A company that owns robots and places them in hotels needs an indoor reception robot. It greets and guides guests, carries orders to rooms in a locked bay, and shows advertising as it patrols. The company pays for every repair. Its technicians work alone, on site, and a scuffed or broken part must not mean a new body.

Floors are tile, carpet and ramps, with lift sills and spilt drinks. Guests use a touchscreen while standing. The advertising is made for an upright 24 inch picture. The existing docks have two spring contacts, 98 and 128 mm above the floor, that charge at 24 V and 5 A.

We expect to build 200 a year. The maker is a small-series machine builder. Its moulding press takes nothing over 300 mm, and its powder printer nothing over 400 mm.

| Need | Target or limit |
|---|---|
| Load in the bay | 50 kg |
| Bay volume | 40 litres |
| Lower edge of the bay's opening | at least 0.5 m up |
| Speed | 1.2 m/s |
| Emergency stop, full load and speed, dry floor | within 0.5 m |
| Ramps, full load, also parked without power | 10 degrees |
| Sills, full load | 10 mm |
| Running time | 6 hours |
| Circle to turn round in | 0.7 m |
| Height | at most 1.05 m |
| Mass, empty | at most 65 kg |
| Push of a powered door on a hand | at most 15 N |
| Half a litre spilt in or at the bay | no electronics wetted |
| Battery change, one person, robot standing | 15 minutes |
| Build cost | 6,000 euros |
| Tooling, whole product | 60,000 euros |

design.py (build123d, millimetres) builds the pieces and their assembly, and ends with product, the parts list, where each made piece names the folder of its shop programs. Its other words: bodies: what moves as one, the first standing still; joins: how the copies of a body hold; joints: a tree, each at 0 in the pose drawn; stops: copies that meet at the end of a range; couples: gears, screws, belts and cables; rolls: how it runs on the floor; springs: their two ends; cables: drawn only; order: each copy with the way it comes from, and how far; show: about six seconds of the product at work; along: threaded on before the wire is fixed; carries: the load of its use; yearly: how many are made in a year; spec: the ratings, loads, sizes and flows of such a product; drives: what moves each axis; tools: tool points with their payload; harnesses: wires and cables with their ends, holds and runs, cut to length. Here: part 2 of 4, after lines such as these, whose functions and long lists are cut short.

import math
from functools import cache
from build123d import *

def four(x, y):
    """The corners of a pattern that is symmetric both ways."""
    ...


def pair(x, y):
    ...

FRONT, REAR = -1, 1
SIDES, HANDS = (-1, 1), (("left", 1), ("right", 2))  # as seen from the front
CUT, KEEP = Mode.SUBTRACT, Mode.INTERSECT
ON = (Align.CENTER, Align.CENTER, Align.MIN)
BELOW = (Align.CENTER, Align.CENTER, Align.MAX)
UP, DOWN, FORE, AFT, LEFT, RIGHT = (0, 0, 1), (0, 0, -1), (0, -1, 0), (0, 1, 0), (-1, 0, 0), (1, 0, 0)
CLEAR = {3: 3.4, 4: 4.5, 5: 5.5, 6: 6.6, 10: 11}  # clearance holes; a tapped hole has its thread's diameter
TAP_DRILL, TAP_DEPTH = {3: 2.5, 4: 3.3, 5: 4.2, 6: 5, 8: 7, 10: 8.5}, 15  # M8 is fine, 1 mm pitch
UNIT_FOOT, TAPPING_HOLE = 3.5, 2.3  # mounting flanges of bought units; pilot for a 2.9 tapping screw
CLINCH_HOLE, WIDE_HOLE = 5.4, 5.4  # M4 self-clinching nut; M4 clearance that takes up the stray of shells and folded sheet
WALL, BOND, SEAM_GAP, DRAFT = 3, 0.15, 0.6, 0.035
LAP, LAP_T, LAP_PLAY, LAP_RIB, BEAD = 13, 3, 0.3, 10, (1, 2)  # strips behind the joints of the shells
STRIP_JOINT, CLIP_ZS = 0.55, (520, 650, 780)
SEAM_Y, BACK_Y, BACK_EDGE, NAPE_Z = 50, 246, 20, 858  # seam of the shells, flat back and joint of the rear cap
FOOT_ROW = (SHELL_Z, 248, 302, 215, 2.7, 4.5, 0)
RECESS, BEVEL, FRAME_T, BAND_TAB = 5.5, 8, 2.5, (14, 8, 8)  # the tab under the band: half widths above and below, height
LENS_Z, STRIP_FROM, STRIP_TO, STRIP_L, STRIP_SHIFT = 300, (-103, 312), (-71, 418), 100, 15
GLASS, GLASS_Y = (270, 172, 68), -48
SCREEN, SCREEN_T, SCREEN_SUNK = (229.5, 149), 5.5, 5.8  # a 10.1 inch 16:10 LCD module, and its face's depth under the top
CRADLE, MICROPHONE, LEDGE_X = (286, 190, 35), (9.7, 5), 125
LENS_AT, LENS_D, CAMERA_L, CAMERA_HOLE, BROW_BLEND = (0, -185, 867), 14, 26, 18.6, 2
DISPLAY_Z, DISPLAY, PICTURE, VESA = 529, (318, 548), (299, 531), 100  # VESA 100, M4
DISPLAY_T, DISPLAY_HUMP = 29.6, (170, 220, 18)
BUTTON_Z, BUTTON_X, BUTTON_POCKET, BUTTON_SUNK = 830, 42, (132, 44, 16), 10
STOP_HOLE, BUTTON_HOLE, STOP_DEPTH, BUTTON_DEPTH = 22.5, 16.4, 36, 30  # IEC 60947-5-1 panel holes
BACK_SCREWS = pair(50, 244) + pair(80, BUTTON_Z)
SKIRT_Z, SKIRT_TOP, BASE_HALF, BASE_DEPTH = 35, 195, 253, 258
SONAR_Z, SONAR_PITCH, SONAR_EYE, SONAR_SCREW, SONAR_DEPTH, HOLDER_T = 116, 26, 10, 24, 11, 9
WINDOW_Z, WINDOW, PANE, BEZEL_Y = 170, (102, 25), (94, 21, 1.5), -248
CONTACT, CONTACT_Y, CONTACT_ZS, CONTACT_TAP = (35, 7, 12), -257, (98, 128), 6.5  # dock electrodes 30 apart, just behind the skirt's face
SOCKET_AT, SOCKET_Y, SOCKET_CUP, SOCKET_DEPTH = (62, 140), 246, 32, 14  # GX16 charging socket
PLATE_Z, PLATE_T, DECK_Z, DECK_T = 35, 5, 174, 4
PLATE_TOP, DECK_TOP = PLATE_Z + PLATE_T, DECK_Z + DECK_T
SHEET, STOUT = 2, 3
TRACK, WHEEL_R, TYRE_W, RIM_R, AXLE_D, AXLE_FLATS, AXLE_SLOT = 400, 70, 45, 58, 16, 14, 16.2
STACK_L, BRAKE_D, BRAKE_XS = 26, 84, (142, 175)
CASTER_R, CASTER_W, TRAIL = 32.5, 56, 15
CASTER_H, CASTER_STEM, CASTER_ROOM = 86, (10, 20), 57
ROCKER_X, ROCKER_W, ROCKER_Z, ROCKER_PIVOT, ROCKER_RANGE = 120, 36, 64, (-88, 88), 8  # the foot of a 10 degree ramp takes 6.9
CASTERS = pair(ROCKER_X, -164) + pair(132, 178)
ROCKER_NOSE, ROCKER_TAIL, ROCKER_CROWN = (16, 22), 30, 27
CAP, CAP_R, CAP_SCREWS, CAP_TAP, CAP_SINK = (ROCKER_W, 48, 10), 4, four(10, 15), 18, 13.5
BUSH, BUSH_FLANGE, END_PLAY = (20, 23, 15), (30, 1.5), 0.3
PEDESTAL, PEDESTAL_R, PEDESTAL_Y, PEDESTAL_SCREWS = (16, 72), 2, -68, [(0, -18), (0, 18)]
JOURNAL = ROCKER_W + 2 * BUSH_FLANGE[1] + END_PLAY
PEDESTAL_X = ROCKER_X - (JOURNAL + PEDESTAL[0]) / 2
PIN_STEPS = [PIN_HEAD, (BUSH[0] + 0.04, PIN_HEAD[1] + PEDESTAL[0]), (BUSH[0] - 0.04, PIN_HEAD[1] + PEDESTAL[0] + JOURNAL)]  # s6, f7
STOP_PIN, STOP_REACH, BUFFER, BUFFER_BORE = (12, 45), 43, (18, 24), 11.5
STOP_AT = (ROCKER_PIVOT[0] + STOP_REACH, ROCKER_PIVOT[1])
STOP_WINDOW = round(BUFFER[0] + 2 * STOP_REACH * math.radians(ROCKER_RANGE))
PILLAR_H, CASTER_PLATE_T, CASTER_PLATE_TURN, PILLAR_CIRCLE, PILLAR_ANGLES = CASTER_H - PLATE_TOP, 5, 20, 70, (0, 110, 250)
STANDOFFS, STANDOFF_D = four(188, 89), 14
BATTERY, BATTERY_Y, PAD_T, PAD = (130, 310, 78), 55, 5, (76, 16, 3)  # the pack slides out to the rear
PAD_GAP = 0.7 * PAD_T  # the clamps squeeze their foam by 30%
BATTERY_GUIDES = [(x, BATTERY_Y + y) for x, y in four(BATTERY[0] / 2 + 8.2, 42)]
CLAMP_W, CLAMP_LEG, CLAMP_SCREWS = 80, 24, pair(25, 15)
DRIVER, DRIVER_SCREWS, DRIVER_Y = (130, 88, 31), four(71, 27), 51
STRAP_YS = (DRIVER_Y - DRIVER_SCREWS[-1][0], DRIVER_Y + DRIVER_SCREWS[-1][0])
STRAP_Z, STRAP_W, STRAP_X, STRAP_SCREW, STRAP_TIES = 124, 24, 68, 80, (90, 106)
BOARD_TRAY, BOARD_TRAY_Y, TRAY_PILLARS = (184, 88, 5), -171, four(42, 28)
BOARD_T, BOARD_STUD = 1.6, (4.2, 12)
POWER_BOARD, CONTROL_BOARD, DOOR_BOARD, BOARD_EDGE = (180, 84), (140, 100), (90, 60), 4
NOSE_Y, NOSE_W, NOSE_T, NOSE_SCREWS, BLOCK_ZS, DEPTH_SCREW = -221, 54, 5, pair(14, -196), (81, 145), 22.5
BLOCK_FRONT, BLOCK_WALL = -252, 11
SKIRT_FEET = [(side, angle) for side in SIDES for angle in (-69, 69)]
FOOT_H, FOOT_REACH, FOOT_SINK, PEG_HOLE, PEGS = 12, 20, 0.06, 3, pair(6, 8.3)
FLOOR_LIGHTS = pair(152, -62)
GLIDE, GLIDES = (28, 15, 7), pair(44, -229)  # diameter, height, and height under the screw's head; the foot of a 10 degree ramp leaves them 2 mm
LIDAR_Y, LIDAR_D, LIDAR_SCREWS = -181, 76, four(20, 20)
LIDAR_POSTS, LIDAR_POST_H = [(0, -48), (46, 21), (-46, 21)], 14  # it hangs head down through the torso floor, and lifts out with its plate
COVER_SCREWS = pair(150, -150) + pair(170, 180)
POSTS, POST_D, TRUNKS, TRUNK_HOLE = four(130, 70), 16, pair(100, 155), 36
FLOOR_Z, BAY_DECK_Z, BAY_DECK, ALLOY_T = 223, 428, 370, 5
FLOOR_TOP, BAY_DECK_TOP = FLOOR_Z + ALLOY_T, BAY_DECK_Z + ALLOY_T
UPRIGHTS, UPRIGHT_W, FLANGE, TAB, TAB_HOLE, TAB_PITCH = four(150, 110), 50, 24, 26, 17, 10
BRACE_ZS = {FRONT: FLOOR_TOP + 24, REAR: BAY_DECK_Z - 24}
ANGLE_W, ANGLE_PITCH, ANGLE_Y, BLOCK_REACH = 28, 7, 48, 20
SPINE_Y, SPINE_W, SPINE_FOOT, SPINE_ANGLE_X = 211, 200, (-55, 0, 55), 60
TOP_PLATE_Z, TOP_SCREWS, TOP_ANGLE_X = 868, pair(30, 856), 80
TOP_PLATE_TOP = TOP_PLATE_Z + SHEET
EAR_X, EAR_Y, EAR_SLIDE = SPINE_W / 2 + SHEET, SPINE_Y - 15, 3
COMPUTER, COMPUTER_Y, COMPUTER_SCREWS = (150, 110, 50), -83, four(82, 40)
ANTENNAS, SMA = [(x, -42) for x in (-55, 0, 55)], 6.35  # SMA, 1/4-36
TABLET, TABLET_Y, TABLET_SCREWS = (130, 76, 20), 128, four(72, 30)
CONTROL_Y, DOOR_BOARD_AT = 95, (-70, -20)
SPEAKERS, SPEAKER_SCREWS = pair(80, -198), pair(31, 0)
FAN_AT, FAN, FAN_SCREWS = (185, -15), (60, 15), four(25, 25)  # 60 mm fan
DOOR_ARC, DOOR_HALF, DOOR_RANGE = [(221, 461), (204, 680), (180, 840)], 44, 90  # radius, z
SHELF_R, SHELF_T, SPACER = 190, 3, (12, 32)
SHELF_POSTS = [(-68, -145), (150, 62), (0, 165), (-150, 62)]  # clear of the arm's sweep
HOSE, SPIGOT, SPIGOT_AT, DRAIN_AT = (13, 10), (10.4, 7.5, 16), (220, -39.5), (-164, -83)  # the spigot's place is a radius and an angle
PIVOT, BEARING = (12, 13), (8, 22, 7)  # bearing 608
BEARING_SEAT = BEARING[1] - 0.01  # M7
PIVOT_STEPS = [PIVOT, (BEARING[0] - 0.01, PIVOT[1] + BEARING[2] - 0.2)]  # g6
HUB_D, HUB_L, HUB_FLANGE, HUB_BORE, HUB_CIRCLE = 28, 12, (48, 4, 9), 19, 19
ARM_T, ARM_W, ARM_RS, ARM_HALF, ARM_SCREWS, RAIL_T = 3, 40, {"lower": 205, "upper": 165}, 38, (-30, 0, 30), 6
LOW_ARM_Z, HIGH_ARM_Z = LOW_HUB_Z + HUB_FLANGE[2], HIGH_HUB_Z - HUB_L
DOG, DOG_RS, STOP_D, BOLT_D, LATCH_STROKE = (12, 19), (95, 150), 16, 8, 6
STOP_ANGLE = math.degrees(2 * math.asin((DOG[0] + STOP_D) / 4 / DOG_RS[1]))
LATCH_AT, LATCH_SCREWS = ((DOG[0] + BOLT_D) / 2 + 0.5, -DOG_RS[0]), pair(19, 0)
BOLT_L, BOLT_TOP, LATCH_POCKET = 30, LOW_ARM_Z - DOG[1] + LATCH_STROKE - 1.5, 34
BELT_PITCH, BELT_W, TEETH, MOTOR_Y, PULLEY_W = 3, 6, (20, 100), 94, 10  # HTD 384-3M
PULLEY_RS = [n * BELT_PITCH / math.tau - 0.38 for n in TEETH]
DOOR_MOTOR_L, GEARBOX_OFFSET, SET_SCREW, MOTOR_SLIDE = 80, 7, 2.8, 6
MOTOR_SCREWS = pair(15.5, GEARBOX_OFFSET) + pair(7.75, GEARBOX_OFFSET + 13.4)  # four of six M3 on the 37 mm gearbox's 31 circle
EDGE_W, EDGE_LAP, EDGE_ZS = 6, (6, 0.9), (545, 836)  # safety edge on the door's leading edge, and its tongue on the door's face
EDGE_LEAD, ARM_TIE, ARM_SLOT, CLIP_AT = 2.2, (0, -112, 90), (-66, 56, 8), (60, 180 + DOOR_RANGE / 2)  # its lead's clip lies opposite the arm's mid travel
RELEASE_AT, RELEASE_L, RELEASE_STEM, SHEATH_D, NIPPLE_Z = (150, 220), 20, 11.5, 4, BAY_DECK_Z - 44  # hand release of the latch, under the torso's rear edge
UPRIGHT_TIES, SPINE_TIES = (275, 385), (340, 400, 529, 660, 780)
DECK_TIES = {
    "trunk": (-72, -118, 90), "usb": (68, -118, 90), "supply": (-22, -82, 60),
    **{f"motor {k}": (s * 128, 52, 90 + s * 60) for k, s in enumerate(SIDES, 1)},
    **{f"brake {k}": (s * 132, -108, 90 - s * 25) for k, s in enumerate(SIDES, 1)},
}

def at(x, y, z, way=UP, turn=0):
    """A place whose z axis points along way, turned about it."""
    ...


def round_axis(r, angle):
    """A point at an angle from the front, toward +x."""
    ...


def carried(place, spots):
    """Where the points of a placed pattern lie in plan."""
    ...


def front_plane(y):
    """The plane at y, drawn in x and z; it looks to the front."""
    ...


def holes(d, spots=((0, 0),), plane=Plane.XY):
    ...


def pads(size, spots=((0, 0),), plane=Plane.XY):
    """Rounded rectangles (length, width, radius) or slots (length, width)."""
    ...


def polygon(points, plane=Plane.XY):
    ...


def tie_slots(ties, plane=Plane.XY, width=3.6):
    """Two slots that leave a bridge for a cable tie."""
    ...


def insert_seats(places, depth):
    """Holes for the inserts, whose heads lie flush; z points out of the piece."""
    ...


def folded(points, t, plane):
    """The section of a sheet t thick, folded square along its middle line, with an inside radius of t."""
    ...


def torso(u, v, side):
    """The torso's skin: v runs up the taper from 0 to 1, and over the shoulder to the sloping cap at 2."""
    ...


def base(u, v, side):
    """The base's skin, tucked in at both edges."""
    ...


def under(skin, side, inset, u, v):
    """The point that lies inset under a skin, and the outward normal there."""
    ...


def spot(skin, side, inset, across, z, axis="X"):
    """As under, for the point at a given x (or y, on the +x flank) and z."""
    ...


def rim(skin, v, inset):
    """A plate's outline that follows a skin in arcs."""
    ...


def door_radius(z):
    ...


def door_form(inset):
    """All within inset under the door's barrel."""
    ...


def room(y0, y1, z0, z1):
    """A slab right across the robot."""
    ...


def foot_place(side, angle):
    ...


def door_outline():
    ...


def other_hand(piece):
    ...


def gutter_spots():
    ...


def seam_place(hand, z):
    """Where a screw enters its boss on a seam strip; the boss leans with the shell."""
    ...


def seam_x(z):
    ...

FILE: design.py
def seam_section(v):
    """A land with a rib behind the front shell, a bead that stops on its edge, and a tongue behind the rear shell."""
    bead, land, tongue, back = BEAD[0] - BOND, WALL + BOND, WALL + LAP_PLAY, WALL + LAP_T
    corners = [(-LAP, land), (-BOND, land), (-BOND, land - BEAD[1]), (bead, land - BEAD[1]), (bead, tongue), (LAP - 3, tongue), (LAP, tongue + 1.3)]
    corners += [(LAP, back), (LAP_RIB - LAP, back), (LAP_RIB - LAP, WALL + LAP_RIB), (-LAP, WALL + LAP_RIB)]
    edge, along = torso(0, v, FRONT), (torso(0, v + 1e-4, FRONT) - torso(0, v, FRONT)).normalized()
    outward, points = Vector(along.Z, 0, -along.X), []
    for y, inset in corners:
        normal = under(torso, REAR if y > 0 else FRONT, 0, 0.02, v)[1]
        points.append(edge + Vector(0, y) - outward * ((inset + y * (max(normal.Y, 0) if y > 0 else normal.Y)) / normal.dot(outward)))
    return Face(Wire.make_polygon(points))


@cache
def make_right_lower_seam_strip():
    """It ends flush with the foot of the front shell, and its bosses hold that shell to the frame."""
    with BuildPart() as part:
        loft([seam_section(STRIP_JOINT * k / 6) for k in range(7)])
        for z in SEAM_ZS:
            face = Plane(seam_place(1, z) * at(0, 0, 0, FORE))
            extrude(pads((BLOCK_REACH + 6, 20, 1), [(BLOCK_REACH / 2 - 4, 0)], face), 10)
            add(insert_seats([seam_place(1, z) * at(0, 0, 0, AFT)], 10), mode=CUT)
    return part.part


@cache
def make_right_upper_seam_strip():
    with BuildPart() as part:
        loft([seam_section(v) for v in [1 - (0.999 - STRIP_JOINT) * k / 18 for k in range(18, 0, -1)] + [1 + k / 8 for k in range(9)]])
    return part.part


def make_left_lower_seam_strip():
    return other_hand(make_right_lower_seam_strip())


def make_left_upper_seam_strip():
    return other_hand(make_right_upper_seam_strip())


def clip_place(hand, z):
    """On the rear shell's inner face, two laps behind the seam, with x aft and z inward."""
    p, normal = (Vector(hand * v.X, v.Y, v.Z) for v in spot(torso, REAR, WALL + BOND, SEAM_Y + 2 * LAP, z, "Y"))
    return Location(Plane(p, Vector(AFT) - normal * normal.Y, -normal))


def make_seam_clip():
    """Its finger reaches behind a seam strip's tongue, so that neither shell's edge can leave the other."""
    slot, tip = LAP_T + 0.6, 3 - 2 * LAP
    with BuildPart() as part:
        extrude(polygon([(10, 0), (10, 2), (-6, slot + 2.5), (tip, slot + 2.5), (tip, slot + 1.2), (tip + 3, slot), (-11, slot), (-11, 0)], Plane.XZ), 12, both=True)
    return part.part


# ---------------------------------------------------------------- chassis


def caster_plate_place(x, y):
    return at(x, y, CASTER_H, turn=-math.copysign(CASTER_PLATE_TURN, x))


def caster_pillars():
    return [round_axis(PILLAR_CIRCLE, angle) for angle in PILLAR_ANGLES]


def pillar_spots():
    """Three round each rear caster, and four under the board tray."""
    return [p for caster in CASTERS[2:] for p in carried(caster_plate_place(*caster), caster_pillars())] + shifted(TRAY_PILLARS, 0, BOARD_TRAY_Y)


def pedestal_spots():
    return [p for s in SIDES for p in shifted(PEDESTAL_SCREWS, s * PEDESTAL_X, PEDESTAL_Y)]


def clamp_place(side):
    """On the bottom plate beyond one end of the pack, with y away from it."""
    return at(0, BATTERY_Y + side * (BATTERY[1] / 2 + PAD_GAP), PLATE_TOP, turn=90 - 90 * side)


def battery_spots():
    """The screws of both straps, then of both clamps."""
    return [p for y in STRAP_YS for p in pair(STRAP_SCREW, y)] + [p for s in SIDES for p in carried(clamp_place(s), CLAMP_SCREWS)]


def foot_spots():
    return [carried(foot_place(*foot), [(0, FOOT_REACH)])[0] for foot in SKIRT_FEET]


def shifted(spots, x, y):
    return [(a + x, b + y) for a, b in spots]


def board_holes(size):
    """At the corners, and amid the long edges of a large board, where plugs are pushed in."""
    x, y = (side / 2 - BOARD_EDGE for side in size)
    return four(x, y) + [(0, -y), (0, y)] * (size[0] > 100)


def make_bottom_plate():
    swing = round((ROCKER_PIVOT[1] - CASTER_R) * math.radians(ROCKER_RANGE))
    with BuildPart() as part:
        extrude(rim(base, 0.03, 9), PLATE_T, dir=UP)
        extrude(pads((100, 2 * WHEEL_R + 16, 8), pair((TRACK - TYRE_W) / 2 + 45, 0)), PLATE_T, mode=CUT)
        extrude(pads((70, BRAKE_D + 10, 5), pair(BRAKE_XS[0] + 31, 0)), PLATE_T, mode=CUT)
        extrude(pads((CAP[0] + 24, CAP[1] + 4, 5), pair(ROCKER_X + 9, 0)), PLATE_T, mode=CUT)  # the axle caps dip into it
        for x, y in CASTERS[:2]:
            extrude(pads((2 * CASTER_ROOM + 80, 2 * CASTER_ROOM), plane=Plane(at(x, y + swing - 40, 0, turn=90))), PLATE_T, mode=CUT)
        for x, y in CASTERS[2:]:
            extrude(holes(2 * CASTER_ROOM, [(x, y)]), PLATE_T, mode=CUT)
            extrude(pads((90, 60, 5), [(0, CASTER_ROOM)], Plane(caster_plate_place(x, y)).offset(-CASTER_H)), PLATE_T, mode=CUT)
        for d, spots in ((CLEAR[5], STANDOFFS + pillar_spots() + pedestal_spots()), (WIDE_HOLE, foot_spots()), (12.5, FLOOR_LIGHTS), (HOSE[0] + 1, [DRAIN_AT]), (4, BATTERY_GUIDES), (5, NOSE_SCREWS + battery_spots() + GLIDES)):
            extrude(holes(d, spots), PLATE_T, mode=CUT)
    return part.part


def hat(half, foot, high, t):
    """The section of a bracket that stands on two feet; high is to the underside of its top."""
    return folded([(-foot, t / 2), (-half, t / 2), (-half, high + t / 2), (half, high + t / 2), (half, t / 2), (foot, t / 2)], t, Plane.XZ)


def make_caster_plate():
    with BuildPart() as part:
        with BuildSketch():
            Polygon(*caster_pillars(), align=None)
            offset(amount=9)
        extrude(amount=CASTER_PLATE_T)
        for d, spots in ((CLEAR[5], caster_pillars()), (CLEAR[10], [(0, 0)])):
            extrude(holes(d, spots), CASTER_PLATE_T, mode=CUT)
    return part.part


def rocker_outline():
    """In y and z."""
    caster, tail, belly = CASTERS[0][1], CAP[1] / 2 + 3, ROCKER_PIVOT[0] - BUSH[0]
    nose, top, crown = caster - ROCKER_NOSE[0], CASTER_H + ROCKER_NOSE[1], ROCKER_PIVOT[1] + ROCKER_CROWN
    corners = [  # y, z, radius
        (tail, ROCKER_Z, 3), (tail, ROCKER_Z + ROCKER_TAIL, 8), (-tail, crown, 40), (belly, crown, 40), (caster + ROCKER_NOSE[0], top, 20),
        (nose, top, 6), (nose, CASTER_H, 2), (belly - 20, CASTER_H, 12), (belly, ROCKER_Z, 12),
    ]
    with BuildSketch(Plane.YZ) as sketch:
        Polygon(*[corner[:2] for corner in corners], align=None)
        for *corner, radius in corners:
            fillet(sketch.vertices().sort_by_distance(corner)[0], radius)
    return sketch.sketch


def make_rocker():
    """The caster screws into its nose; the axle lies in the slot under its tail, flat against the roof. Its window meets the travel buffer."""
    underside = Plane.XY.offset(ROCKER_Z)
    with BuildPart() as part:
        extrude(rocker_outline(), ROCKER_W / 2, both=True)
        with Locations(underside):
            Box(ROCKER_W, AXLE_SLOT, WHEEL_R + AXLE_FLATS / 2 - ROCKER_Z, align=ON, mode=CUT)
        extrude(holes(TAP_DRILL[6], CAP_SCREWS, underside), CAP_TAP + 3, mode=CUT)
        extrude(holes(6, CAP_SCREWS, underside), CAP_TAP, mode=CUT)
        extrude(holes(CASTER_STEM[0], [(0, CASTERS[0][1])], Plane.XY.offset(CASTER_H)), ROCKER_NOSE[1], mode=CUT)
        add(cross_seat(BUSH[1], ROCKER_W, *ROCKER_PIVOT), mode=CUT)
        add(cross_seat(STOP_WINDOW, ROCKER_W, *STOP_AT), mode=CUT)
    return part.part


def cross_seat(d, width, y, z):
    """A hole along x, with a lead-in at both mouths."""
    half = [(width / 2 - 0.5, d / 2), (width / 2, d / 2 + 0.5), (width / 2, 0)]
    with BuildPart() as part:
        revolve(polygon(half + [(-x, r) for x, r in half[::-1]], Plane((0, y, z))), Axis((0, y, z), RIGHT))
    return part.part


def pedestal_seats():
    """Diameter, y and z of the seats of the rocker's pin and of its stop pin (P7)."""
    return [(d, y - PEDESTAL_Y, z - PLATE_TOP) for d, (y, z) in ((BUSH[0], ROCKER_PIVOT), (STOP_PIN[0] - 0.02, STOP_AT))]


def make_pedestal():
    """Stands between bottom plate and deck, which take the wheel's overhang as a couple."""
    high = DECK_Z - PLATE_TOP
    with BuildPart() as part:
        extrude(pads((high, PEDESTAL[1], PEDESTAL_R), plane=Plane((0, 0, high / 2), UP, RIGHT)), PEDESTAL[0] / 2, both=True)
        for d, y, z in pedestal_seats():
            add(cross_seat(d, PEDESTAL[0], y, z), mode=CUT)
        for d, start, end in tapped_ends(high, 5):
            extrude(holes(d, PEDESTAL_SCREWS, Plane.XY.offset(start)), end - start, mode=CUT)
    return part.part


def make_axle_cap():
    with BuildPart() as part:
        extrude(pads((*CAP[:2], CAP_R)), CAP[2])
        with Locations(*on(CAP_SCREWS, 0, DOWN)):
            CounterSinkHole(CLEAR[6] / 2, CAP_SINK / 2, counter_sink_angle=90)
    return part.part


def turned(profile, bores=(), edge=0.5):
    """A stepped round piece from (diameter, z at its end) with chamfered ends, less bores (diameter, from, to)."""
    starts = [0, *(z for _, z in profile)]
    points = [(d / 2, z) for (d, end), start in zip(profile, starts) for z in (start, end)]
    (r0, _), (r1, length) = points[0], points[-1]
    with BuildPart() as part:
        revolve(polygon([(0, 0), (r0 - edge, 0), (r0, edge), *points[1:-1], (r1, length - edge), (r1 - edge, length), (0, length)], Plane.XZ), Axis.Z)
        for d, start, end in bores:
            extrude(holes(d, plane=Plane.XY.offset(start)), end - start, mode=CUT)
    return part.part


def tapped_ends(length, thread):
    """A blind tapped hole in each end."""
    return [(d, end, end + way * depth) for end, way in ((0, 1), (length, -1)) for d, depth in ((thread, TAP_DEPTH), (TAP_DRILL[thread], TAP_DEPTH + 3))]


def make_rocker_pin():
    length = PIN_STEPS[-1][1]
    return turned(PIN_STEPS, [(10, length, length - CAP_TAP), (TAP_DRILL[10], length, length - CAP_TAP - 4)])


def make_pillar():
    return turned([(STANDOFF_D, PILLAR_H)], tapped_ends(PILLAR_H, 5))


def make_deck_standoff():
    return turned([(STANDOFF_D, DECK_Z - PLATE_TOP)], tapped_ends(DECK_Z - PLATE_TOP, 5))


def make_slot_post():
    return turned([(POST_D, FLOOR_Z - DECK_TOP)], tapped_ends(FLOOR_Z - DECK_TOP, 6))


def make_spacer():
    return turned([SPACER], [(TAP_DRILL[5], 0, SPACER[1]), *tapped_ends(SPACER[1], 5)[::2]])


def tube(outside, bore, length):
    with BuildPart() as part:
        Cylinder(outside / 2, length, align=ON)
        Cylinder(bore / 2, length, align=ON, mode=CUT)
    return part.part


def make_travel_buffer():
    return tube(BUFFER[0], BUFFER_BORE, BUFFER[1])


def make_tip_glide():
    """Two of them hang under the bottom plate's front edge and catch the robot when it tips forward; z points to the floor."""
    d, high, grip = GLIDE
    with BuildPart() as part:
        extrude(holes(d), high)
        fillet(part.edges().sort_by(Axis.Z)[-1], 6)
        extrude(holes(CLEAR[5]), high, mode=CUT)
        extrude(holes(10.5, plane=Plane.XY.offset(grip)), high - grip, mode=CUT)
    return part.part


def make_battery_clamp():
    """One at each end of the pack; its lip holds the pack down on the bottom plate."""
    t, lip = SHEET / 2, BATTERY[2] + PAD_GAP + SHEET / 2
    with BuildPart() as part:
        extrude(folded([(CLAMP_LEG, t), (t, t), (t, lip), (-CLAMP_LEG, lip)], SHEET, Plane.YZ), CLAMP_W / 2, both=True)
        extrude(holes(CLEAR[5], CLAMP_SCREWS), SHEET, mode=CUT)
    return part.part


def make_clamp_pad():
    with BuildPart() as part:
        extrude(pads(PAD), PAD_T)
    return part.part


def make_battery_strap():
    """Two of them bridge the pack and carry the servo driver."""
    with BuildPart() as part:
        extrude(hat(STRAP_X, STRAP_SCREW + 8, STRAP_Z - PLATE_TOP, SHEET), STRAP_W / 2, both=True)
        extrude(holes(CLEAR[5], pair(STRAP_SCREW, 0)), SHEET, mode=CUT)
        extrude(holes(CLINCH_HOLE, pair(DRIVER_SCREWS[-1][1], 0)), STRAP_Z, mode=CUT)
        extrude(tie_slots([(0, z - PLATE_TOP, 0) for z in STRAP_TIES], Plane.YZ), STRAP_SCREW, both=True, mode=CUT)
    return part.part


def make_board_tray():
    with BuildPart() as part:
        extrude(pads((*BOARD_TRAY[:2], 4)), BOARD_TRAY[2])
        for d, spots in ((CLEAR[5], TRAY_PILLARS), (BOARD_STUD[0], board_holes(POWER_BOARD))):
            extrude(holes(d, spots), BOARD_TRAY[2], mode=CUT)
    return part.part


def make_nose_bracket():
    """Under the push of docking, or a knock, its top leans on the deck's edge."""
    y, face = NOSE_Y + NOSE_T / 2, front_plane(NOSE_Y)
    with BuildPart() as part:
        extrude(folded([(y, DECK_TOP - 1), (y, PLATE_TOP + NOSE_T / 2), (NOSE_SCREWS[0][1] + 9, PLATE_TOP + NOSE_T / 2)], NOSE_T, Plane.YZ), NOSE_W / 2, both=True)
        extrude(holes(CLEAR[5], NOSE_SCREWS, Plane.XY.offset(PLATE_TOP)), NOSE_T, mode=CUT)
        extrude(holes(CLEAR[4], [(0, z) for z in BLOCK_ZS], face), -NOSE_T, mode=CUT)
        extrude(holes(CLEAR[3], pair(DEPTH_SCREW, WINDOW_Z), face), -NOSE_T, mode=CUT)
        extrude(holes(9, [(0, z) for z in CONTACT_ZS], face), -NOSE_T, mode=CUT)  # a driver reaches the terminal screws
    return part.part


def make_contact_block():
    low, high, back = BLOCK_ZS[0] - 7, BLOCK_ZS[1] + 7, BLOCK_FRONT + BLOCK_WALL
    strips = [(0, z) for z in CONTACT_ZS]
    with BuildPart() as part:
        extrude(polygon([(BLOCK_FRONT, low), (NOSE_Y, low), (NOSE_Y, low + 14), (back, low + 14), (back, high - 14), (NOSE_Y, high - 14), (NOSE_Y, high), (BLOCK_FRONT, high)], Plane.YZ), 21, both=True)
        extrude(pads((CONTACT[0] + 0.4, CONTACT[1] + 0.4), strips, front_plane(CONTACT_Y + CONTACT[2])), CONTACT[2], mode=CUT)
        extrude(holes(5.4, strips, front_plane(back)), BLOCK_WALL, mode=CUT)  # for brass sleeves, so that no plastic carries the contact pressure
        add(insert_seats([at(0, NOSE_Y, z, AFT) for z in BLOCK_ZS], 10), mode=CUT)
    return part.part


def make_contact_strip():
    with BuildPart() as part:
        extrude(pads(CONTACT[:2]), -CONTACT[2])
        extrude(holes(3), -CONTACT_TAP, mode=CUT)
        extrude(holes(TAP_DRILL[3]), -CONTACT_TAP - 2, mode=CUT)
    return part.part


def make_deck():
    with BuildPart() as part:
        extrude(rim(base, (DECK_Z - SKIRT_Z) / (SKIRT_TOP - SKIRT_Z), 9), DECK_T, dir=UP)
        extrude(pads((WINDOW[0] + 16, 60, 5), [(0, NOSE_Y + NOSE_T + 0.5 - 30)]), DECK_T, mode=CUT)
        for d, spots in ((CLEAR[6], POSTS), (CLEAR[5], STANDOFFS + pedestal_spots()), (4, COVER_SCREWS), (HOSE[0] + 1, [DRAIN_AT]), (TRUNK_HOLE, TRUNKS)):
            extrude(holes(d, spots), DECK_T, mode=CUT)
        extrude(tie_slots(DECK_TIES.values(), width=DECK_T + 0.5), DECK_T, mode=CUT)
    return part.part


def make_trunk_sleeve():
    """Carries the cables across the lidar slot, and keeps them off the edges of both plates."""
    r, slot = TRUNK_HOLE / 2, FLOOR_Z - DECK_TOP - 0.3
    top = slot + ALLOY_T
    with BuildPart() as part:
        revolve(polygon([(r - 2.5, -1), (r - 1.5, -DECK_T), (r - 0.2, -DECK_T), (r - 0.2, 0), (r + 1.5, 0), (r + 1.5, slot), (r - 0.2, slot), (r - 0.5, top), (r - 1.5, top), (r - 2.5, top - 2)], Plane.XZ), Axis.Z)
    return part.part


# ---------------------------------------------------------------- torso frame


def upright_spots(offset):
    """The screws in the uprights' tabs, offset outward from their webs."""
    return [(x + math.copysign(1, x) * offset, y + s * TAB_PITCH) for x, y in UPRIGHTS for s in SIDES]


def angle_spots(x, y=ANGLE_Y + TAB_HOLE):
    return [(hand * x + s * ANGLE_PITCH, y) for hand in SIDES for s in SIDES]


def grille(x, y, radius):
    """Holes too small for a finger, on a triangular pitch."""
    spots = [(11 * (i + j / 2), 9.5 * j) for i in range(-4, 5) for j in range(-3, 4)]
    return [(x + a, y + b) for a, b in spots if math.hypot(a, b) < radius]


def speaker_spots():
    return [p for x, y in SPEAKERS for p in shifted(SPEAKER_SCREWS, x, y)]


def make_torso_floor():
    tapped = upright_spots(TAB_HOLE - SHEET) + angle_spots(seam_x(FLOOR_TOP + TAB_HOLE)) + [(x, SPINE_Y - TAB_HOLE) for x in SPINE_FOOT]
    tapped += shifted(COMPUTER_SCREWS, 0, COMPUTER_Y) + shifted(FAN_SCREWS, *FAN_AT) + speaker_spots() + shifted(LIDAR_POSTS, 0, LIDAR_Y)
    with BuildPart() as part:
        extrude(rim(torso, 0, RECESS + WALL + 2), ALLOY_T, dir=UP)
        split(bisect_by=front_plane(BACK_Y - WALL - 3))
        extrude(pads((20, 200, 3), pair(FOOT_ROW[1] - WALL - LAP_RIB + 8.5, ANGLE_Y - 98)), ALLOY_T, mode=CUT)  # the ribs of the seam strips pass, a finger doesn't
        extrude(holes(7, grille(*FAN_AT, 23) + [p for x, y in SPEAKERS for p in grille(x, y, 20)]), ALLOY_T, mode=CUT)
        for d, spots in ((4, tapped), (CLEAR[6], POSTS), (TRUNK_HOLE, TRUNKS), (BOARD_STUD[0], shifted(board_holes(CONTROL_BOARD), 0, CONTROL_Y))):
            extrude(holes(d, spots), ALLOY_T, mode=CUT)
        for d, place in ((LIDAR_D + 3, (0, LIDAR_Y)), (HOSE[0] + 1, DRAIN_AT), (8.5, RELEASE_AT)):
            extrude(holes(d, [place]), ALLOY_T, mode=CUT)
    return part.part


def make_lidar_plate():
    with BuildPart() as part:
        with BuildSketch():
            Polygon(*LIDAR_POSTS, align=None)
            offset(amount=7)
        extrude(amount=STOUT)
        for d, spots in ((CLEAR[4], LIDAR_POSTS), (CLEAR[3], LIDAR_SCREWS), (22, [(0, 0)])):
            extrude(holes(d, spots), STOUT, mode=CUT)
    return part.part


def make_upright():
    high, x, half = BAY_DECK_Z - FLOOR_TOP, -SHEET / 2, (UPRIGHT_W - SHEET) / 2
    with BuildPart() as part:
        extrude(folded([(-FLANGE, -half), (x, -half), (x, half), (-FLANGE, half)], SHEET, Plane.XY.offset(10)), high - 20, dir=UP)
        extrude(folded([(TAB - SHEET, SHEET / 2), (x, SHEET / 2), (x, high - SHEET / 2), (-TAB, high - SHEET / 2)], SHEET, Plane.XZ), half - 6, both=True)
        extrude(holes(CLEAR[4], [(TAB_HOLE - SHEET, s * TAB_PITCH) for s in SIDES]), SHEET, mode=CUT)
        extrude(holes(CLINCH_HOLE, [(-TAB_HOLE, s * TAB_PITCH) for s in SIDES], Plane.XY.offset(high)), -SHEET, mode=CUT)
        extrude(holes(CLINCH_HOLE, [p for z in BRACE_ZS.values() for p in pair(TAB_PITCH, z - FLOOR_TOP)], Plane.YZ), -SHEET, mode=CUT)
        extrude(tie_slots([(0, z - FLOOR_TOP, 0) for z in UPRIGHT_TIES], Plane.YZ), -SHEET, mode=CUT)
    return part.part


def brace_spots(y):
    """The two screws of a side brace in the upright at y."""
    return [(y + s * TAB_PITCH, BRACE_ZS[math.copysign(1, y)]) for s in SIDES]


def make_side_brace():
    """A diagonal from the foot of a front upright to the head of the rear one, against sway."""
    front, rear = (brace_spots(y) for _, y in UPRIGHTS[::2])
    with BuildPart() as part:
        with BuildSketch(Plane.YZ):
            Polygon(*front, *rear[::-1], align=None)
            offset(amount=10)
        extrude(amount=STOUT)
        extrude(holes(WIDE_HOLE, front + rear, Plane.YZ), STOUT, mode=CUT)
    return part.part


def make_angle_bracket():
    with BuildPart() as part:
        extrude(folded([(STOUT / 2, TAB), (STOUT / 2, STOUT / 2), (TAB, STOUT / 2)], STOUT, Plane.YZ), ANGLE_W / 2, both=True)
        extrude(holes(CLEAR[4], pair(ANGLE_PITCH, TAB_HOLE)), STOUT, mode=CUT)
        extrude(holes(CLINCH_HOLE, [(0, TAB_HOLE)], Plane.XZ), -STOUT, mode=CUT)  # for a clinch nut at the spine; at the shell an insert's head covers it
    return part.part


def vesa_spots():
    return shifted(four(VESA / 2, VESA / 2), 0, DISPLAY_Z)


def ear_spots():
    return [(EAR_Y, DISPLAY_Z + s * VESA / 2) for s in SIDES]


def make_spine():
    """The tall channel at the back, which carries the display, the rear shell and the top plate."""
    y, half, back = SPINE_Y - SHEET / 2, (SPINE_W - SHEET) / 2, front_plane(SPINE_Y)
    top = TOP_PLATE_Z - SHEET
    with BuildPart() as part:
        extrude(folded([(-half, SPINE_Y - FLANGE), (-half, y), (half, y), (half, SPINE_Y - FLANGE)], SHEET, Plane.XY.offset(FLOOR_TOP + 10)), top - FLOOR_TOP - 10, dir=UP)
        extrude(folded([(SPINE_Y - TAB, FLOOR_TOP + SHEET / 2), (y, FLOOR_TOP + SHEET / 2), (y, top)], SHEET, Plane.YZ), half - 6, both=True)
        extrude(holes(CLEAR[4], [(x, SPINE_Y - TAB_HOLE) for x in SPINE_FOOT], Plane.XY.offset(FLOOR_TOP)), SHEET, mode=CUT)
        extrude(pads((110, 110, 15), [(0, 330), (0, 710)], back), SHEET, mode=CUT)
        extrude(pads((BUTTON_POCKET[0] - 8, 36, 8), [(0, BUTTON_Z - 1)], back), SHEET, mode=CUT)
        for d, spots in ((CLEAR[4], TOP_SCREWS + pair(SPINE_ANGLE_X, BAY_DECK_Z - TAB_HOLE)), (CLEAR[5], BACK_SCREWS), (12, vesa_spots())):
            extrude(holes(d, spots, back), SHEET, mode=CUT)
        extrude(holes(CLINCH_HOLE, ear_spots(), Plane.YZ), SPINE_W, both=True, mode=CUT)
        extrude(tie_slots([(EAR_Y + 1, z, 90) for z in SPINE_TIES], Plane.YZ), SPINE_W, both=True, mode=CUT)
    return part.part


def make_display_bracket():
    """An angle that lies against one flange of the spine; its slot takes up the spine's width."""
    x = EAR_X - SHEET / 2
    with BuildPart() as part:
        extrude(folded([(VESA / 2 - 14, SHEET / 2), (x, SHEET / 2), (x, -FLANGE)], SHEET, Plane.XY), 15, both=True)
        extrude(pads((CLEAR[4] + EAR_SLIDE, CLEAR[4]), [(VESA / 2, 0)], Plane.XZ), -SHEET, mode=CUT)
        extrude(holes(WIDE_HOLE, [(EAR_Y - SPINE_Y, 0)], Plane.YZ), SPINE_W, mode=CUT)
    return part.part


def top_nut_spots():
    return angle_spots(TOP_ANGLE_X) + shifted(TABLET_SCREWS, 0, TABLET_Y)

def make_top_plate():
    y, half = SPINE_Y - 1.5 * SHEET, SPINE_W / 2 - 4
    with BuildPart() as part:
        with BuildSketch() as outline:
            Polygon((-20, -16), (20, -16), (half, ANGLE_Y - 8), (half, y - 8), (-half, y - 8), (-half, ANGLE_Y - 8), align=None)
            fillet(outline.vertices(), 8)
        extrude(amount=SHEET)
        extrude(folded([(y - 20, SHEET / 2), (y, SHEET / 2), (y, -20)], SHEET, Plane.YZ), 50, both=True)
        extrude(holes(CLEAR[5]), SHEET, mode=CUT)
        extrude(holes(CLINCH_HOLE, top_nut_spots()), SHEET, mode=CUT)
        extrude(holes(CLINCH_HOLE, shifted(TOP_SCREWS, 0, -TOP_PLATE_Z), front_plane(SPINE_Y)), 2 * SHEET, mode=CUT)
    return part.part


def stop_spots():
    return [round_axis(DOG_RS[1], a) for a in (-STOP_ANGLE, DOOR_RANGE + STOP_ANGLE)]


def switch_spots():
    return [round_axis(DOG_RS[1], a) for a in (0, DOOR_RANGE)]


def make_bay_deck():
    ear = seam_x(BAY_DECK_Z - TAB_HOLE)
    tapped = angle_spots(ear) + angle_spots(SPINE_ANGLE_X, SPINE_Y - SHEET - TAB_HOLE) + stop_spots() + shifted(LATCH_SCREWS, *LATCH_AT)
    with BuildPart() as part:
        with BuildSketch() as outline:
            Rectangle(BAY_DECK, BAY_DECK)
            fillet(outline.vertices().group_by(Axis.Y)[0], 150)
            fillet(outline.vertices().group_by(Axis.Y)[-1], 80)
        extrude(amount=ALLOY_T)
        extrude(pads((2 * ear + ANGLE_W, 32, 5), [(0, ANGLE_Y + 16)]), ALLOY_T)
        extrude(pads((2 * SPINE_ANGLE_X + 40, 50, 5), [(0, SPINE_Y - 30)]), ALLOY_T)
        for d, spots in ((4, tapped), (8, switch_spots()), (WIDE_HOLE, upright_spots(-TAB_HOLE) + gutter_spots()), (CLEAR[5], [(0, 0), *SHELF_POSTS]), (BOLT_D + 4.5, [LATCH_AT])):
            extrude(holes(d, spots), ALLOY_T, mode=CUT)
        extrude(holes(BOARD_STUD[0], shifted(board_holes(DOOR_BOARD), *DOOR_BOARD_AT)), ALLOY_T, mode=CUT)
        slides = Plane(at(0, MOTOR_Y, 0, turn=90))  # the motor slides back to tension the belt
        extrude(pads((12.4 + MOTOR_SLIDE, 12.4), plane=slides), ALLOY_T, mode=CUT)
        extrude(pads((3.6 + MOTOR_SLIDE, 3.6), [(y, x) for x, y in MOTOR_SCREWS], slides), ALLOY_T, mode=CUT)
    return part.part


def make_bay_shelf():
    with BuildPart() as part:
        Cylinder(SHELF_R, SHELF_T, align=ON)
        extrude(holes(CLEAR[5], SHELF_POSTS), SHELF_T, mode=CUT)
    return part.part


# ---------------------------------------------------------------- door mechanism


def hub_spots(*starts):
    """Three screws from 0 degrees hold the pulley, and three from 60 the arm."""
    return [round_axis(HUB_CIRCLE, start + 120 * k) for start in starts for k in range(3)]


def make_pivot_pin():
    return turned(PIVOT_STEPS, [(5, 0, PIVOT_STEPS[-1][1])])


def make_door_hub():
    d, start, end = HUB_FLANGE
    with BuildPart() as part:
        add(turned([(HUB_D, start), (d, end), (HUB_D, HUB_L)], [(HUB_BORE, 0, HUB_L), (BEARING_SEAT, 0, BEARING[2])]))
        Cone(BEARING_SEAT / 2 + 0.5, BEARING_SEAT / 2, 0.5, align=ON, mode=CUT)
        extrude(holes(3, hub_spots(0, 60)), HUB_L, mode=CUT)
    return part.part


def rail_spots(which):
    return [round_axis(ARM_RS[which], a) for a in ARM_SCREWS]


def door_arm(which, dogs=(), wired=False):
    r = ARM_RS[which]
    with BuildPart() as part:
        with BuildSketch() as outline:
            SlotArc(Edge.make_three_point_arc(*[round_axis(r, a) for a in (-ARM_HALF, 0, ARM_HALF)]), 20)
            Rectangle(ARM_W, r, align=(Align.CENTER, Align.MAX))
            Circle(HUB_FLANGE[0] / 2 + 2)
            fillet([v for v in outline.vertices() if math.isclose(abs(v.X), ARM_W / 2, abs_tol=0.01)], 15)
        extrude(amount=ARM_T, dir=UP)
        for d, spots in ((HUB_D + 0.3, [(0, 0)]), (CLEAR[3], hub_spots(0, 60)), (CLEAR[4], rail_spots(which) + [(0, -dog) for dog in dogs])):
            extrude(holes(d, spots), ARM_T, mode=CUT)
        if wired:
            extrude(tie_slots([ARM_TIE]), ARM_T, mode=CUT)
            with BuildSketch(), Locations((0, ARM_SLOT[0])):
                SlotOverall(*ARM_SLOT[1:], rotation=90)
            extrude(amount=ARM_T, mode=CUT)
    return part.part


def make_lower_door_arm():
    return door_arm("lower", DOG_RS)


def make_upper_door_arm():
    return door_arm("upper", wired=True)


def door_rail(which, z, way):
    """An angle that is bonded along the door's edge and lies on an arm at height z."""
    inner, flange, lip = ARM_RS[which] - 8, z + way * RAIL_T, z + way * 18
    back = [(door_radius(h) - WALL - BOND, h) for h in (z, flange, lip)]
    with BuildPart() as part:
        section = polygon([(inner, z), *back, (back[2][0] - 2.5, lip), (back[1][0] - 2.5, flange), (inner, flange)], Plane.XZ.rotated((0, 0, -90 - ARM_HALF)))
        revolve(section, Axis.Z, 2 * ARM_HALF)
        add(insert_seats(on(rail_spots(which), z, (0, 0, -way)), RAIL_T), mode=CUT)
    return part.part


def make_lower_door_rail():
    return door_rail("lower", LOW_ARM_Z + ARM_T, 1)


def make_upper_door_rail():
    return door_rail("upper", HIGH_ARM_Z, -1)


def make_door_dog():
    return turned([DOG], [(4, 0, DOG[1])])


def toothed(radius, teeth):
    """A flanged pulley for a belt of 3 mm pitch."""
    with BuildPart() as part:
        with BuildSketch():
            Circle(radius)
            with PolarLocations(radius - 0.3, teeth, start_angle=180 / teeth):
                Circle(0.95, mode=CUT)
        extrude(amount=PULLEY_W)
        for z in (0, PULLEY_W - 1.3):
            extrude(holes(2 * radius + 5, plane=Plane.XY.offset(z)), 1.3)
    return part.part


def make_door_pulley():
    with BuildPart() as part:
        add(toothed(PULLEY_RS[1], TEETH[1]))
        extrude(holes(2 * PULLEY_RS[1] - 10), PULLEY_W / 2, mode=CUT)
        extrude(holes(HUB_D + 0.3), PULLEY_W, mode=CUT)
        extrude(holes(CLEAR[3], hub_spots(0, 60)), PULLEY_W, mode=CUT)
    return part.part


# ---------------------------------------------------------------- circuit boards


def board(size):
    with BuildPart() as part:
        extrude(pads((*size, 3)), BOARD_T)
        extrude(holes(3.2, board_holes(size)), BOARD_T, mode=CUT)
    return part.part


def make_power_board():
    return board(POWER_BOARD)


def make_control_board():
    return board(CONTROL_BOARD)


def make_door_board():
    return board(DOOR_BOARD)


# ---------------------------------------------------------------- bought units and standard parts


def stack(*steps, bore=0):
    """Cylinders (diameter, from, to) on one axis."""
    with BuildPart() as part:
        for d, start, end in steps:
            extrude(holes(d, plane=Plane.XY.offset(start)), end - start)
        if bore:
            extrude(holes(bore), 200, both=True, mode=CUT)
    return part.part


# Mouths of standard sockets: width, height, depth.
SOCKETS = {
    "XT60": (15.9, 8.6, 8), "MR60": (19.4, 8.4, 8), "barrel": (6, 6, 9.5), "pluggable 3.81 4": (16.4, 11.4, 6), "FFC 40": (20.9, 1, 3),
    "USB-A": (12.5, 5.1, 12), "USB-C": (8.4, 2.6, 6.5), "RJ45": (11.9, 6.85, 13), "HDMI": (14, 4.6, 9),
    **{f"JST XH {n}": (2.5 * n + 2.7, 6.1, 5) for n in (3, 4, 7)},
    **{f"JST PH {n}": (2 * n + 2.2, 4.9, 4.5) for n in (2, 4, 6)},
}
# The sockets of each unit
PORTS = {
    "Servo driver": {
        "supply": ("XT60", at(-DRIVER[0] / 2, 8, 16, LEFT)),
        "can": ("JST XH 3", at(DRIVER[0] / 2, 10, 16, RIGHT)),
        **{f"phases {k}": ("MR60", at(10, way[1] * DRIVER[1] / 2, 17, way)) for k, way in enumerate((AFT, FORE), 1)},
        **{f"encoder {k}": ("JST XH 7", at(-15, way[1] * DRIVER[1] / 2, 17, way)) for k, way in enumerate((AFT, FORE), 1)},
    },
    "Navigation computer": {name: (plug, at(x, COMPUTER[1] / 2, 22, AFT)) for name, plug, x in (("network", "RJ45", -50), ("supply", "pluggable 3.81 4", 0), ("lidar", "USB-A", 35), ("camera", "USB-A", 60))},
    "Interface computer": {
        "supply": ("barrel", at(TABLET[0] / 2, 14, 11, RIGHT)),
        "audio": ("JST XH 4", at(TABLET[0] / 2, -14, 11, RIGHT)),
        "video": ("HDMI", at(-TABLET[0] / 2, 14, 11, LEFT)),
        "network": ("RJ45", at(-TABLET[0] / 2, -14, 11, LEFT)),
        "screen": ("FFC 40", at(0, -TABLET[1] / 2, 11, FORE)),
        "touch": ("JST PH 4", at(-35, -TABLET[1] / 2, 11, FORE)),
        "camera": ("JST PH 4", at(35, -TABLET[1] / 2, 11, FORE)),
        "microphone": ("JST PH 2", at(52, -TABLET[1] / 2, 11, FORE)),
    },
    "Rear display": {name: (plug, at(x, way[1] * DISPLAY_HUMP[1] / 2, DISPLAY_HUMP[2] / 2, way)) for name, plug, x, way in (("supply", "barrel", 30, AFT), ("video", "HDMI", -70, FORE))},
    "Screen LCD": {"screen": ("FFC 40", at(0, SCREEN[1] / 2, 1.5 - SCREEN_T, AFT))},
    "Depth camera": {"data": ("USB-C", at(35, -3, 0, DOWN))},
    "Ultrasonic sensor": {name: ("JST PH 4", at(s * 10, 0, -SONAR_DEPTH, DOWN)) for name, s in zip(("in", "out"), SIDES)},
    "Door motor": {"lead": ("JST PH 6", at(0, GEARBOX_OFFSET, -DOOR_MOTOR_L, DOWN))},
}


def with_sockets(name, case):
    with BuildPart() as part:
        add(case)
        for plug, place in PORTS[name].values():
            with Locations(place):
                Box(*SOCKETS[plug], align=BELOW, mode=CUT)
    return part.part


@cache
def button_screw(d, length):
    """ISO 7380."""
    with BuildPart() as part:
        with BuildSketch(Plane.XZ):
            with BuildLine():
                Polyline((0.4 * d, 0.55 * d), (0, 0.55 * d), (0, -length), (d / 2, -length), (d / 2, 0), (0.95 * d, 0), (0.95 * d, 0.08 * d))
                RadiusArc((0.4 * d, 0.55 * d), (0.95 * d, 0.08 * d), 1.1 * d)
            make_face()
        revolve(axis=Axis.Z)
        extrude(hexagon(0.6 * d, 0.55 * d), -0.35 * d, mode=CUT)
    return part.part


def hexagon(flats, z=0.0):
    with BuildSketch(Plane.XY.offset(z)) as sketch:
        RegularPolygon(flats / 2, 6, major_radius=False)
    return sketch.sketch


def countersunk_screw(d, length):
    """ISO 10642."""
    with BuildPart() as part:
        extrude(holes(d), -length)
        Cone(d / 2, 1.12 * d, 0.62 * d, align=BELOW)
        extrude(hexagon(d - 2), -0.4 * d, mode=CUT)
    return part.part


def nut(d, flats, high):
    with BuildPart() as part:
        extrude(hexagon(flats), high)
        extrude(holes(d), high, mode=CUT)
    return part.part


def make_caster_nut():
    """ISO 7040."""
    with BuildPart() as part:
        add(nut(10, 16, 8.4))
        add(stack((14.4, 8.4, 11.4), bore=10))
    return part.part


def hex_standoff(high):
    with BuildPart() as part:
        extrude(hexagon(7), high)
        extrude(holes(4), -6)
        extrude(holes(4, plane=Plane.XY.offset(high)), -8, mode=CUT)
    return part.part


def make_hub_stator():
    """Axle with flats, spring-applied brake, wound stator and encoder; z points outward from the middle of the wheel."""
    end, shoulder, *brake = (x - TRACK / 2 for x in (ROCKER_X - ROCKER_W / 2, ROCKER_X + ROCKER_W / 2, *BRAKE_XS))
    with BuildPart() as part:
        extrude(holes(AXLE_D, plane=Plane.XY.offset(end)), shoulder - end)
        Box(AXLE_D, AXLE_FLATS, TRACK, mode=KEEP)
        add(stack((17, shoulder, 20), (24, shoulder, brake[0]), (BRAKE_D, *brake), (2 * RIM_R - 15, -STACK_L / 2, STACK_L / 2)))
        with PolarLocations(RIM_R - 14, 18):
            Box(16, 3, STACK_L, mode=CUT)
    return part.part


def make_hub_rotor():
    """Magnet ring with both covers and their bearings."""
    half = TYRE_W / 2
    outside = [(8.55, -half - 2), (20, -half - 2), (RIM_R - 10, -half + 1), (RIM_R, -half + 1), (RIM_R, half - 1), (RIM_R - 10, half - 1), (20, half + 2), (0, half + 2)]
    inside = [(0, 21), (8.55, 21), (8.55, 13.1), (20, 13.1), (24, 17), (RIM_R - 7, 17), (RIM_R - 7, -17), (24, -17), (20, -13.1), (8.55, -13.1)]
    with BuildPart() as part:
        revolve(polygon(outside + inside, Plane.XZ), Axis.Z)
    return part.part


def make_tyre():
    with BuildPart() as part:
        with BuildSketch(Plane.XZ) as section:
            with Locations(((RIM_R + WHEEL_R) / 2, 0)):
                Rectangle(WHEEL_R - RIM_R, TYRE_W)
            fillet(section.vertices().group_by(Axis.X)[-1], 6)
            with Locations(*[(WHEEL_R, z) for z in (-12, -4, 4, 12)]):
                Rectangle(4, 2, mode=CUT)
        revolve(axis=Axis.Z)
    return part.part


def make_caster_stem():
    with BuildPart() as part:
        extrude(hexagon(24, CASTER_H), -5)
        add(stack((CASTER_STEM[0], 69, CASTER_H + CASTER_STEM[1]), (34, 76, CASTER_H - 5), (14, 66, 69)))
    return part.part


def make_caster_fork():
    with BuildPart() as part:
        extrude(holes(52, [(-TRAIL, CASTER_R)], Plane.YZ), 14, both=True)
        extrude(polygon([(-TRAIL - 21, CASTER_R + 14), (-TRAIL + 21, CASTER_R - 14), (12, 55), (12, 71), (-14, 71)], Plane.YZ), 14, both=True)
        add(stack((36, 66, 75.9)))
        add(stack((10.1, 69, 76), (14.1, 65.9, 69.1)), mode=CUT)
        extrude(holes(8.1, [(-TRAIL, CASTER_R)], Plane.YZ), 15, both=True, mode=CUT)
    return part.part


def make_caster_wheel():
    with BuildPart() as part:
        add(stack((8, -15, 15), *[(2 * CASTER_R, s * 14.3, s * CASTER_W / 2) for s in SIDES]))
        fillet(part.edges().filter_by(GeomType.CIRCLE).group_by(SortBy.RADIUS)[-1], 3)
    return part.part


def make_battery():
    with BuildPart() as part:
        extrude(pads((*BATTERY[:2], 6)), BATTERY[2])
    return part.part


def cased(size, screws, fins=0):
    """An electronic unit in a case, with a mounting flange at each end."""
    length, width, high = size
    with BuildPart() as part:
        extrude(pads((length, width, 3)), high)
        extrude(pads((2 * screws[-1][0] + 12, width, 3)), UNIT_FOOT)
        extrude(holes(CLEAR[4], screws), UNIT_FOOT, mode=CUT)
        if fins:
            with Locations((0, 15, high)), GridLocations(9, 0, fins, 1):
                Box(5, width - 30, 8, align=BELOW, mode=CUT)
    return part.part


def make_navigation_computer():
    with BuildPart() as part:
        add(cased(COMPUTER, COMPUTER_SCREWS, 15))
        extrude(holes(SMA, ANTENNAS, Plane.XY.offset(COMPUTER[2])), 6)
    return with_sockets("Navigation computer", part.part)


def make_servo_driver():
    with BuildPart() as part:
        add(with_sockets("Servo driver", cased(DRIVER, DRIVER_SCREWS)))
        extrude(holes(4.3, pair(3.6, 0), Plane(PORTS["Servo driver"]["supply"][1]).offset(-1)), -8)
    return part.part


def make_interface_computer():
    return with_sockets("Interface computer", cased(TABLET, TABLET_SCREWS))


def make_antenna():
    with BuildPart() as part:
        Cone(5, 3.5, 80, align=ON)
        extrude(holes(SMA), 7, mode=CUT)
    return part.part


def make_lidar():
    with BuildPart() as part:
        add(stack((LIDAR_D, 0, 22), (LIDAR_D - 6, 22, 41)))
        fillet(part.edges().sort_by(Axis.Z)[-1], 4)
        extrude(holes(3, LIDAR_SCREWS), 7, mode=CUT)
    return part.part


def make_depth_camera():
    with BuildPart() as part:
        extrude(pads((90, 25)), 25)
        extrude(holes(3, pair(DEPTH_SCREW, 0)), 6, mode=CUT)
        extrude(holes(9, [(x, 0) for x in (-32, -12, 18, 32)], Plane.XY.offset(25)), -1, mode=CUT)
    return with_sockets("Depth camera", part.part)


def make_sonar():
    """z = 0 is the holder's back."""
    with BuildPart() as part:
        extrude(pads((2 * SONAR_SCREW + 10, 22, 4)), -SHEET)
        extrude(pads((40, 22, 3)), -SONAR_DEPTH)
        extrude(holes(SONAR_EYE, pair(SONAR_PITCH / 2, 0)), HOLDER_T + 6)
        extrude(holes(CLEAR[3], pair(SONAR_SCREW, 0)), -SHEET, mode=CUT)
    return with_sockets("Ultrasonic sensor", part.part)


def make_speaker():
    with BuildPart() as part:
        extrude(pads((72, 12)), UNIT_FOOT)
        revolve(polygon([(0, 0), (26, 0), (26, 5), (16, 15), (16, 25), (0, 25)], Plane.XZ), Axis.Z)
        Cone(23, 8, 9, align=ON, mode=CUT)
        extrude(holes(CLEAR[4], SPEAKER_SCREWS), UNIT_FOOT, mode=CUT)
    return part.part


def make_fan():
    size, high = FAN
    with BuildPart() as part:
        extrude(pads((size, size, 4)), high)
        extrude(holes(size - 3), high, mode=CUT)
        extrude(holes(24), high)
        for turn in (0, 90):
            Box(size - 1, 3, 2, rotation=(0, 0, turn), align=ON)
        with Locations((0, 0, 9)), PolarLocations(19, 7):
            Box(16, 13, 1, rotation=(35, 0, 0))
        extrude(holes(CLEAR[4], FAN_SCREWS), high, mode=CUT)
    return part.part


def make_rear_display():
    """z = 0 is its mounting face, and z points to the back."""
    with BuildPart() as part:
        extrude(pads((*DISPLAY_HUMP[:2], 10)), DISPLAY_HUMP[2])
        extrude(pads((*DISPLAY, 5), plane=Plane.XY.offset(DISPLAY_HUMP[2])), DISPLAY_T - DISPLAY_HUMP[2])
        extrude(pads((*PICTURE, 5), plane=Plane.XY.offset(DISPLAY_T)), WALL)
        extrude(holes(4, four(VESA / 2, VESA / 2)), 10, mode=CUT)
    return with_sockets("Rear display", part.part)


def make_touch_glass():
    with BuildPart() as part:
        extrude(pads(GLASS), -WALL)
        extrude(holes(3, [(LEDGE_X, 0)]), -WALL, mode=CUT)  # sound port
    return part.part


def make_screen_lcd():
    with BuildPart() as part:
        Box(*SCREEN, SCREEN_T, align=BELOW)
    return with_sockets("Screen LCD", part.part)


def make_upper_camera():
    with BuildPart() as part:
        Cylinder(LENS_D / 2, CAMERA_L, align=BELOW)
        with Locations((0, 0, -5)):
            Sphere(6.5)
    return part.part


def make_light_strip():
    with BuildPart() as part:
        Box(STRIP_L - 30, 8, 1, align=ON)
        with GridLocations(12, 0, 6, 1):
            Box(3.5, 3, 2.5, align=ON)
    return part.part


def make_door_motor():
    """z = 0 is the gearbox's face."""
    with BuildPart() as part:
        add(Pos(0, GEARBOX_OFFSET) * stack((37, -28, 0), (34, -DOOR_MOTOR_L, -28)))
        extrude(holes(12), 4)
        extrude(holes(6.06), 10, both=True, mode=CUT)
        extrude(holes(3, MOTOR_SCREWS), -7, mode=CUT)
    return with_sockets("Door motor", part.part)


def make_door_motor_shaft():
    with BuildPart() as part:
        add(stack((6, -9.9, 21)))
        with Locations((3.5, 0, 6)):
            Box(2, 6, 15, align=ON, mode=CUT)
    return part.part


def make_motor_pulley():
    with BuildPart() as part:
        add(toothed(PULLEY_RS[0], TEETH[0]))
        extrude(holes(14), -5.5)
        extrude(holes(6.02), PULLEY_W, both=True, mode=CUT)
        extrude(holes(3, [(0, -SET_SCREW)], Plane.YZ), 8, mode=CUT)
    return part.part


def make_door_belt():
    small, large = PULLEY_RS
    lean = math.asin((large - small) / MOTOR_Y)
    with BuildPart() as part:
        for grow, mode in ((1.2, Mode.ADD), (0, CUT)):
            a, b = (((r + grow) * math.cos(lean), y + (r + grow) * math.sin(lean)) for r, y in ((large, 0), (small, MOTOR_Y)))
            with BuildSketch():
                with BuildLine():
                    Line(a, b)
                    ThreePointArc(b, (0, MOTOR_Y + small + grow), (-b[0], b[1]))
                    Line((-b[0], b[1]), (-a[0], a[1]))
                    ThreePointArc((-a[0], a[1]), (0, -large - grow), a)
                make_face()
            extrude(amount=BELT_W, dir=UP, mode=mode)
    return part.part


def make_latch_solenoid():
    """The sheath of the hand release seats in the nipple on its back, and the wire runs through the spring to the bolt."""
    nipple = BAY_DECK_Z - NIPPLE_Z
    with BuildPart() as part:
        add(cased((24, 24, 38), LATCH_SCREWS))
        extrude(holes(BOLT_D + 4), -ALLOY_T)
        extrude(holes(BOLT_D + 0.1), BAY_DECK_Z - BOLT_TOP + BOLT_L + LATCH_STROKE, both=True, mode=CUT)
        extrude(holes(SHEATH_D + 3, plane=Plane.XY.offset(LATCH_POCKET)), nipple - LATCH_POCKET)
        extrude(holes(6.4), LATCH_POCKET, mode=CUT)
        add(stack((2, LATCH_POCKET, nipple), (SHEATH_D + 0.2, nipple - 6, nipple)), mode=CUT)
    return part.part


def make_release_guide():
    with BuildPart() as part:
        add(stack((12, -1.5, 0), (8, 0, RELEASE_L)))
        add(stack((4.1, -1.5, RELEASE_STEM + 0.5), (2, 0, RELEASE_L), (SHEATH_D + 0.2, RELEASE_L - 6, RELEASE_L)), mode=CUT)
    return part.part


def make_release_knob():
    with BuildPart() as part:
        add(stack((18, -8, -5.5), (7, -5.5, -1.5), (4, -1.5, RELEASE_STEM)))
        fillet(part.edges().filter_by(GeomType.CIRCLE).group_by(SortBy.RADIUS)[-1], 1)
    return part.part


def make_safety_edge():
    """A soft switching strip that leads the door over the doorway's whole height; its tongue is stuck to the door's face."""
    edge = door_outline()[3:]
    with BuildPart() as part:
        extrude(polygon(shifted(edge, -EDGE_W, 0) + shifted(edge[::-1], EDGE_LAP[0], 0), Plane.XZ), 300, dir=FORE)
        add(room(-300, 0, *EDGE_ZS), mode=KEEP)
        add(door_form(-EDGE_LAP[1]), mode=KEEP)
        add(door_form(WALL), mode=CUT)
        with BuildPart(mode=CUT):
            extrude(polygon(shifted(door_outline(), -BOND, 0), Plane.XZ), 300, dir=FORE)
            add(door_form(-BOND), mode=KEEP)
    return part.part


def make_drain_hose():
    """From the gutter's spigot, outside the left front upright, then straight down through all four plates."""
    top = Vector(*round_axis(*SPIGOT_AT), BAY_DECK_TOP - 1)
    bend = [top - (0, 0, SPIGOT[2]), (DRAIN_AT[0] + 2, -135, 345), (*DRAIN_AT, FLOOR_TOP + 10)]
    with BuildPart() as part:
        with BuildLine():
            Line(top, bend[0])
            Spline(*bend, tangents=(DOWN, DOWN))
            Line(bend[-1], (*DRAIN_AT, PLATE_Z - 6))
        with BuildSketch(Plane(top)):
            Circle(HOSE[0] / 2)
            Circle(HOSE[1] / 2, mode=CUT)
        sweep()
    return part.part


def make_hose_tie():
    with BuildPart() as part:
        Cylinder(HOSE[0] / 2 + 1, 3.6)
        with Locations((HOSE[0] / 2 + 2.5, 0)):
            Box(4.5, 6, 6)
        Cylinder(HOSE[0] / 2 - 0.1, 6, mode=CUT)
    return part.part


def make_cable_clip():
    with BuildPart() as part:
        extrude(pads((19, 19, 2)), 1)
        Box(5, 10, 4.2, align=ON)
        extrude(holes(EDGE_LEAD, [(0, EDGE_LEAD)], Plane.XZ), 5, both=True, mode=CUT)
        with Locations((0, 0, EDGE_LEAD)):
            Box(1.2, 10, 3, align=ON, mode=CUT)
    return part.part


def make_charging_socket():
    with BuildPart() as part:
        add(stack((12, -SOCKET_DEPTH, -10), (16, -10, 0), (19, 0, 1.5), (16, 1.5, 7)))
        extrude(holes(12.5), 7, mode=CUT)
        extrude(holes(2, pair(3, 0)), 5)
    return part.part


def make_stop_button():
    with BuildPart() as part:
        add(stack((21, -STOP_DEPTH, -14), (22, -14, 0), (28, 0, 5), (16, 5, 14), (30, 14, 24)))
        fillet(part.edges().sort_by(Axis.Z)[-1], 5)
    return part.part


# ---------------------------------------------------------------- places of the copies


def on(spots, z, way=UP):
    """Places on a level face."""
    return [at(x, y, z, way) for x, y in spots]


def across(spots, y, way):
    """Places on an upright face, from spots in x and z."""
    return [at(x, y, z, way) for x, z in spots]


SEAM_ZS = (FLOOR_TOP + TAB_HOLE, BAY_DECK_Z - TAB_HOLE)
LUGS = pair(TOP_ANGLE_X, TOP_PLATE_TOP + TAB_HOLE)
SHELL_SCREWS = [p for z in SEAM_ZS for p in pair(seam_x(z), z)] + LUGS
WHEEL_PLACES = [at(-TRACK / 2, 0, WHEEL_R, LEFT), at(TRACK / 2, 0, WHEEL_R, RIGHT)]
ROCKER_PLACES = on(pair(ROCKER_X, 0), 0)
PIN_PLACES = [at(way[0] * (PEDESTAL_X - PEDESTAL[0] / 2), *ROCKER_PIVOT, way) for way in (LEFT, RIGHT)]
PIN_ENDS = [p * Pos(0, 0, PEDESTAL[0] + JOURNAL) for p in PIN_PLACES]
STOP_PLACES = [Pos(0, STOP_REACH) * p for p in PIN_PLACES]
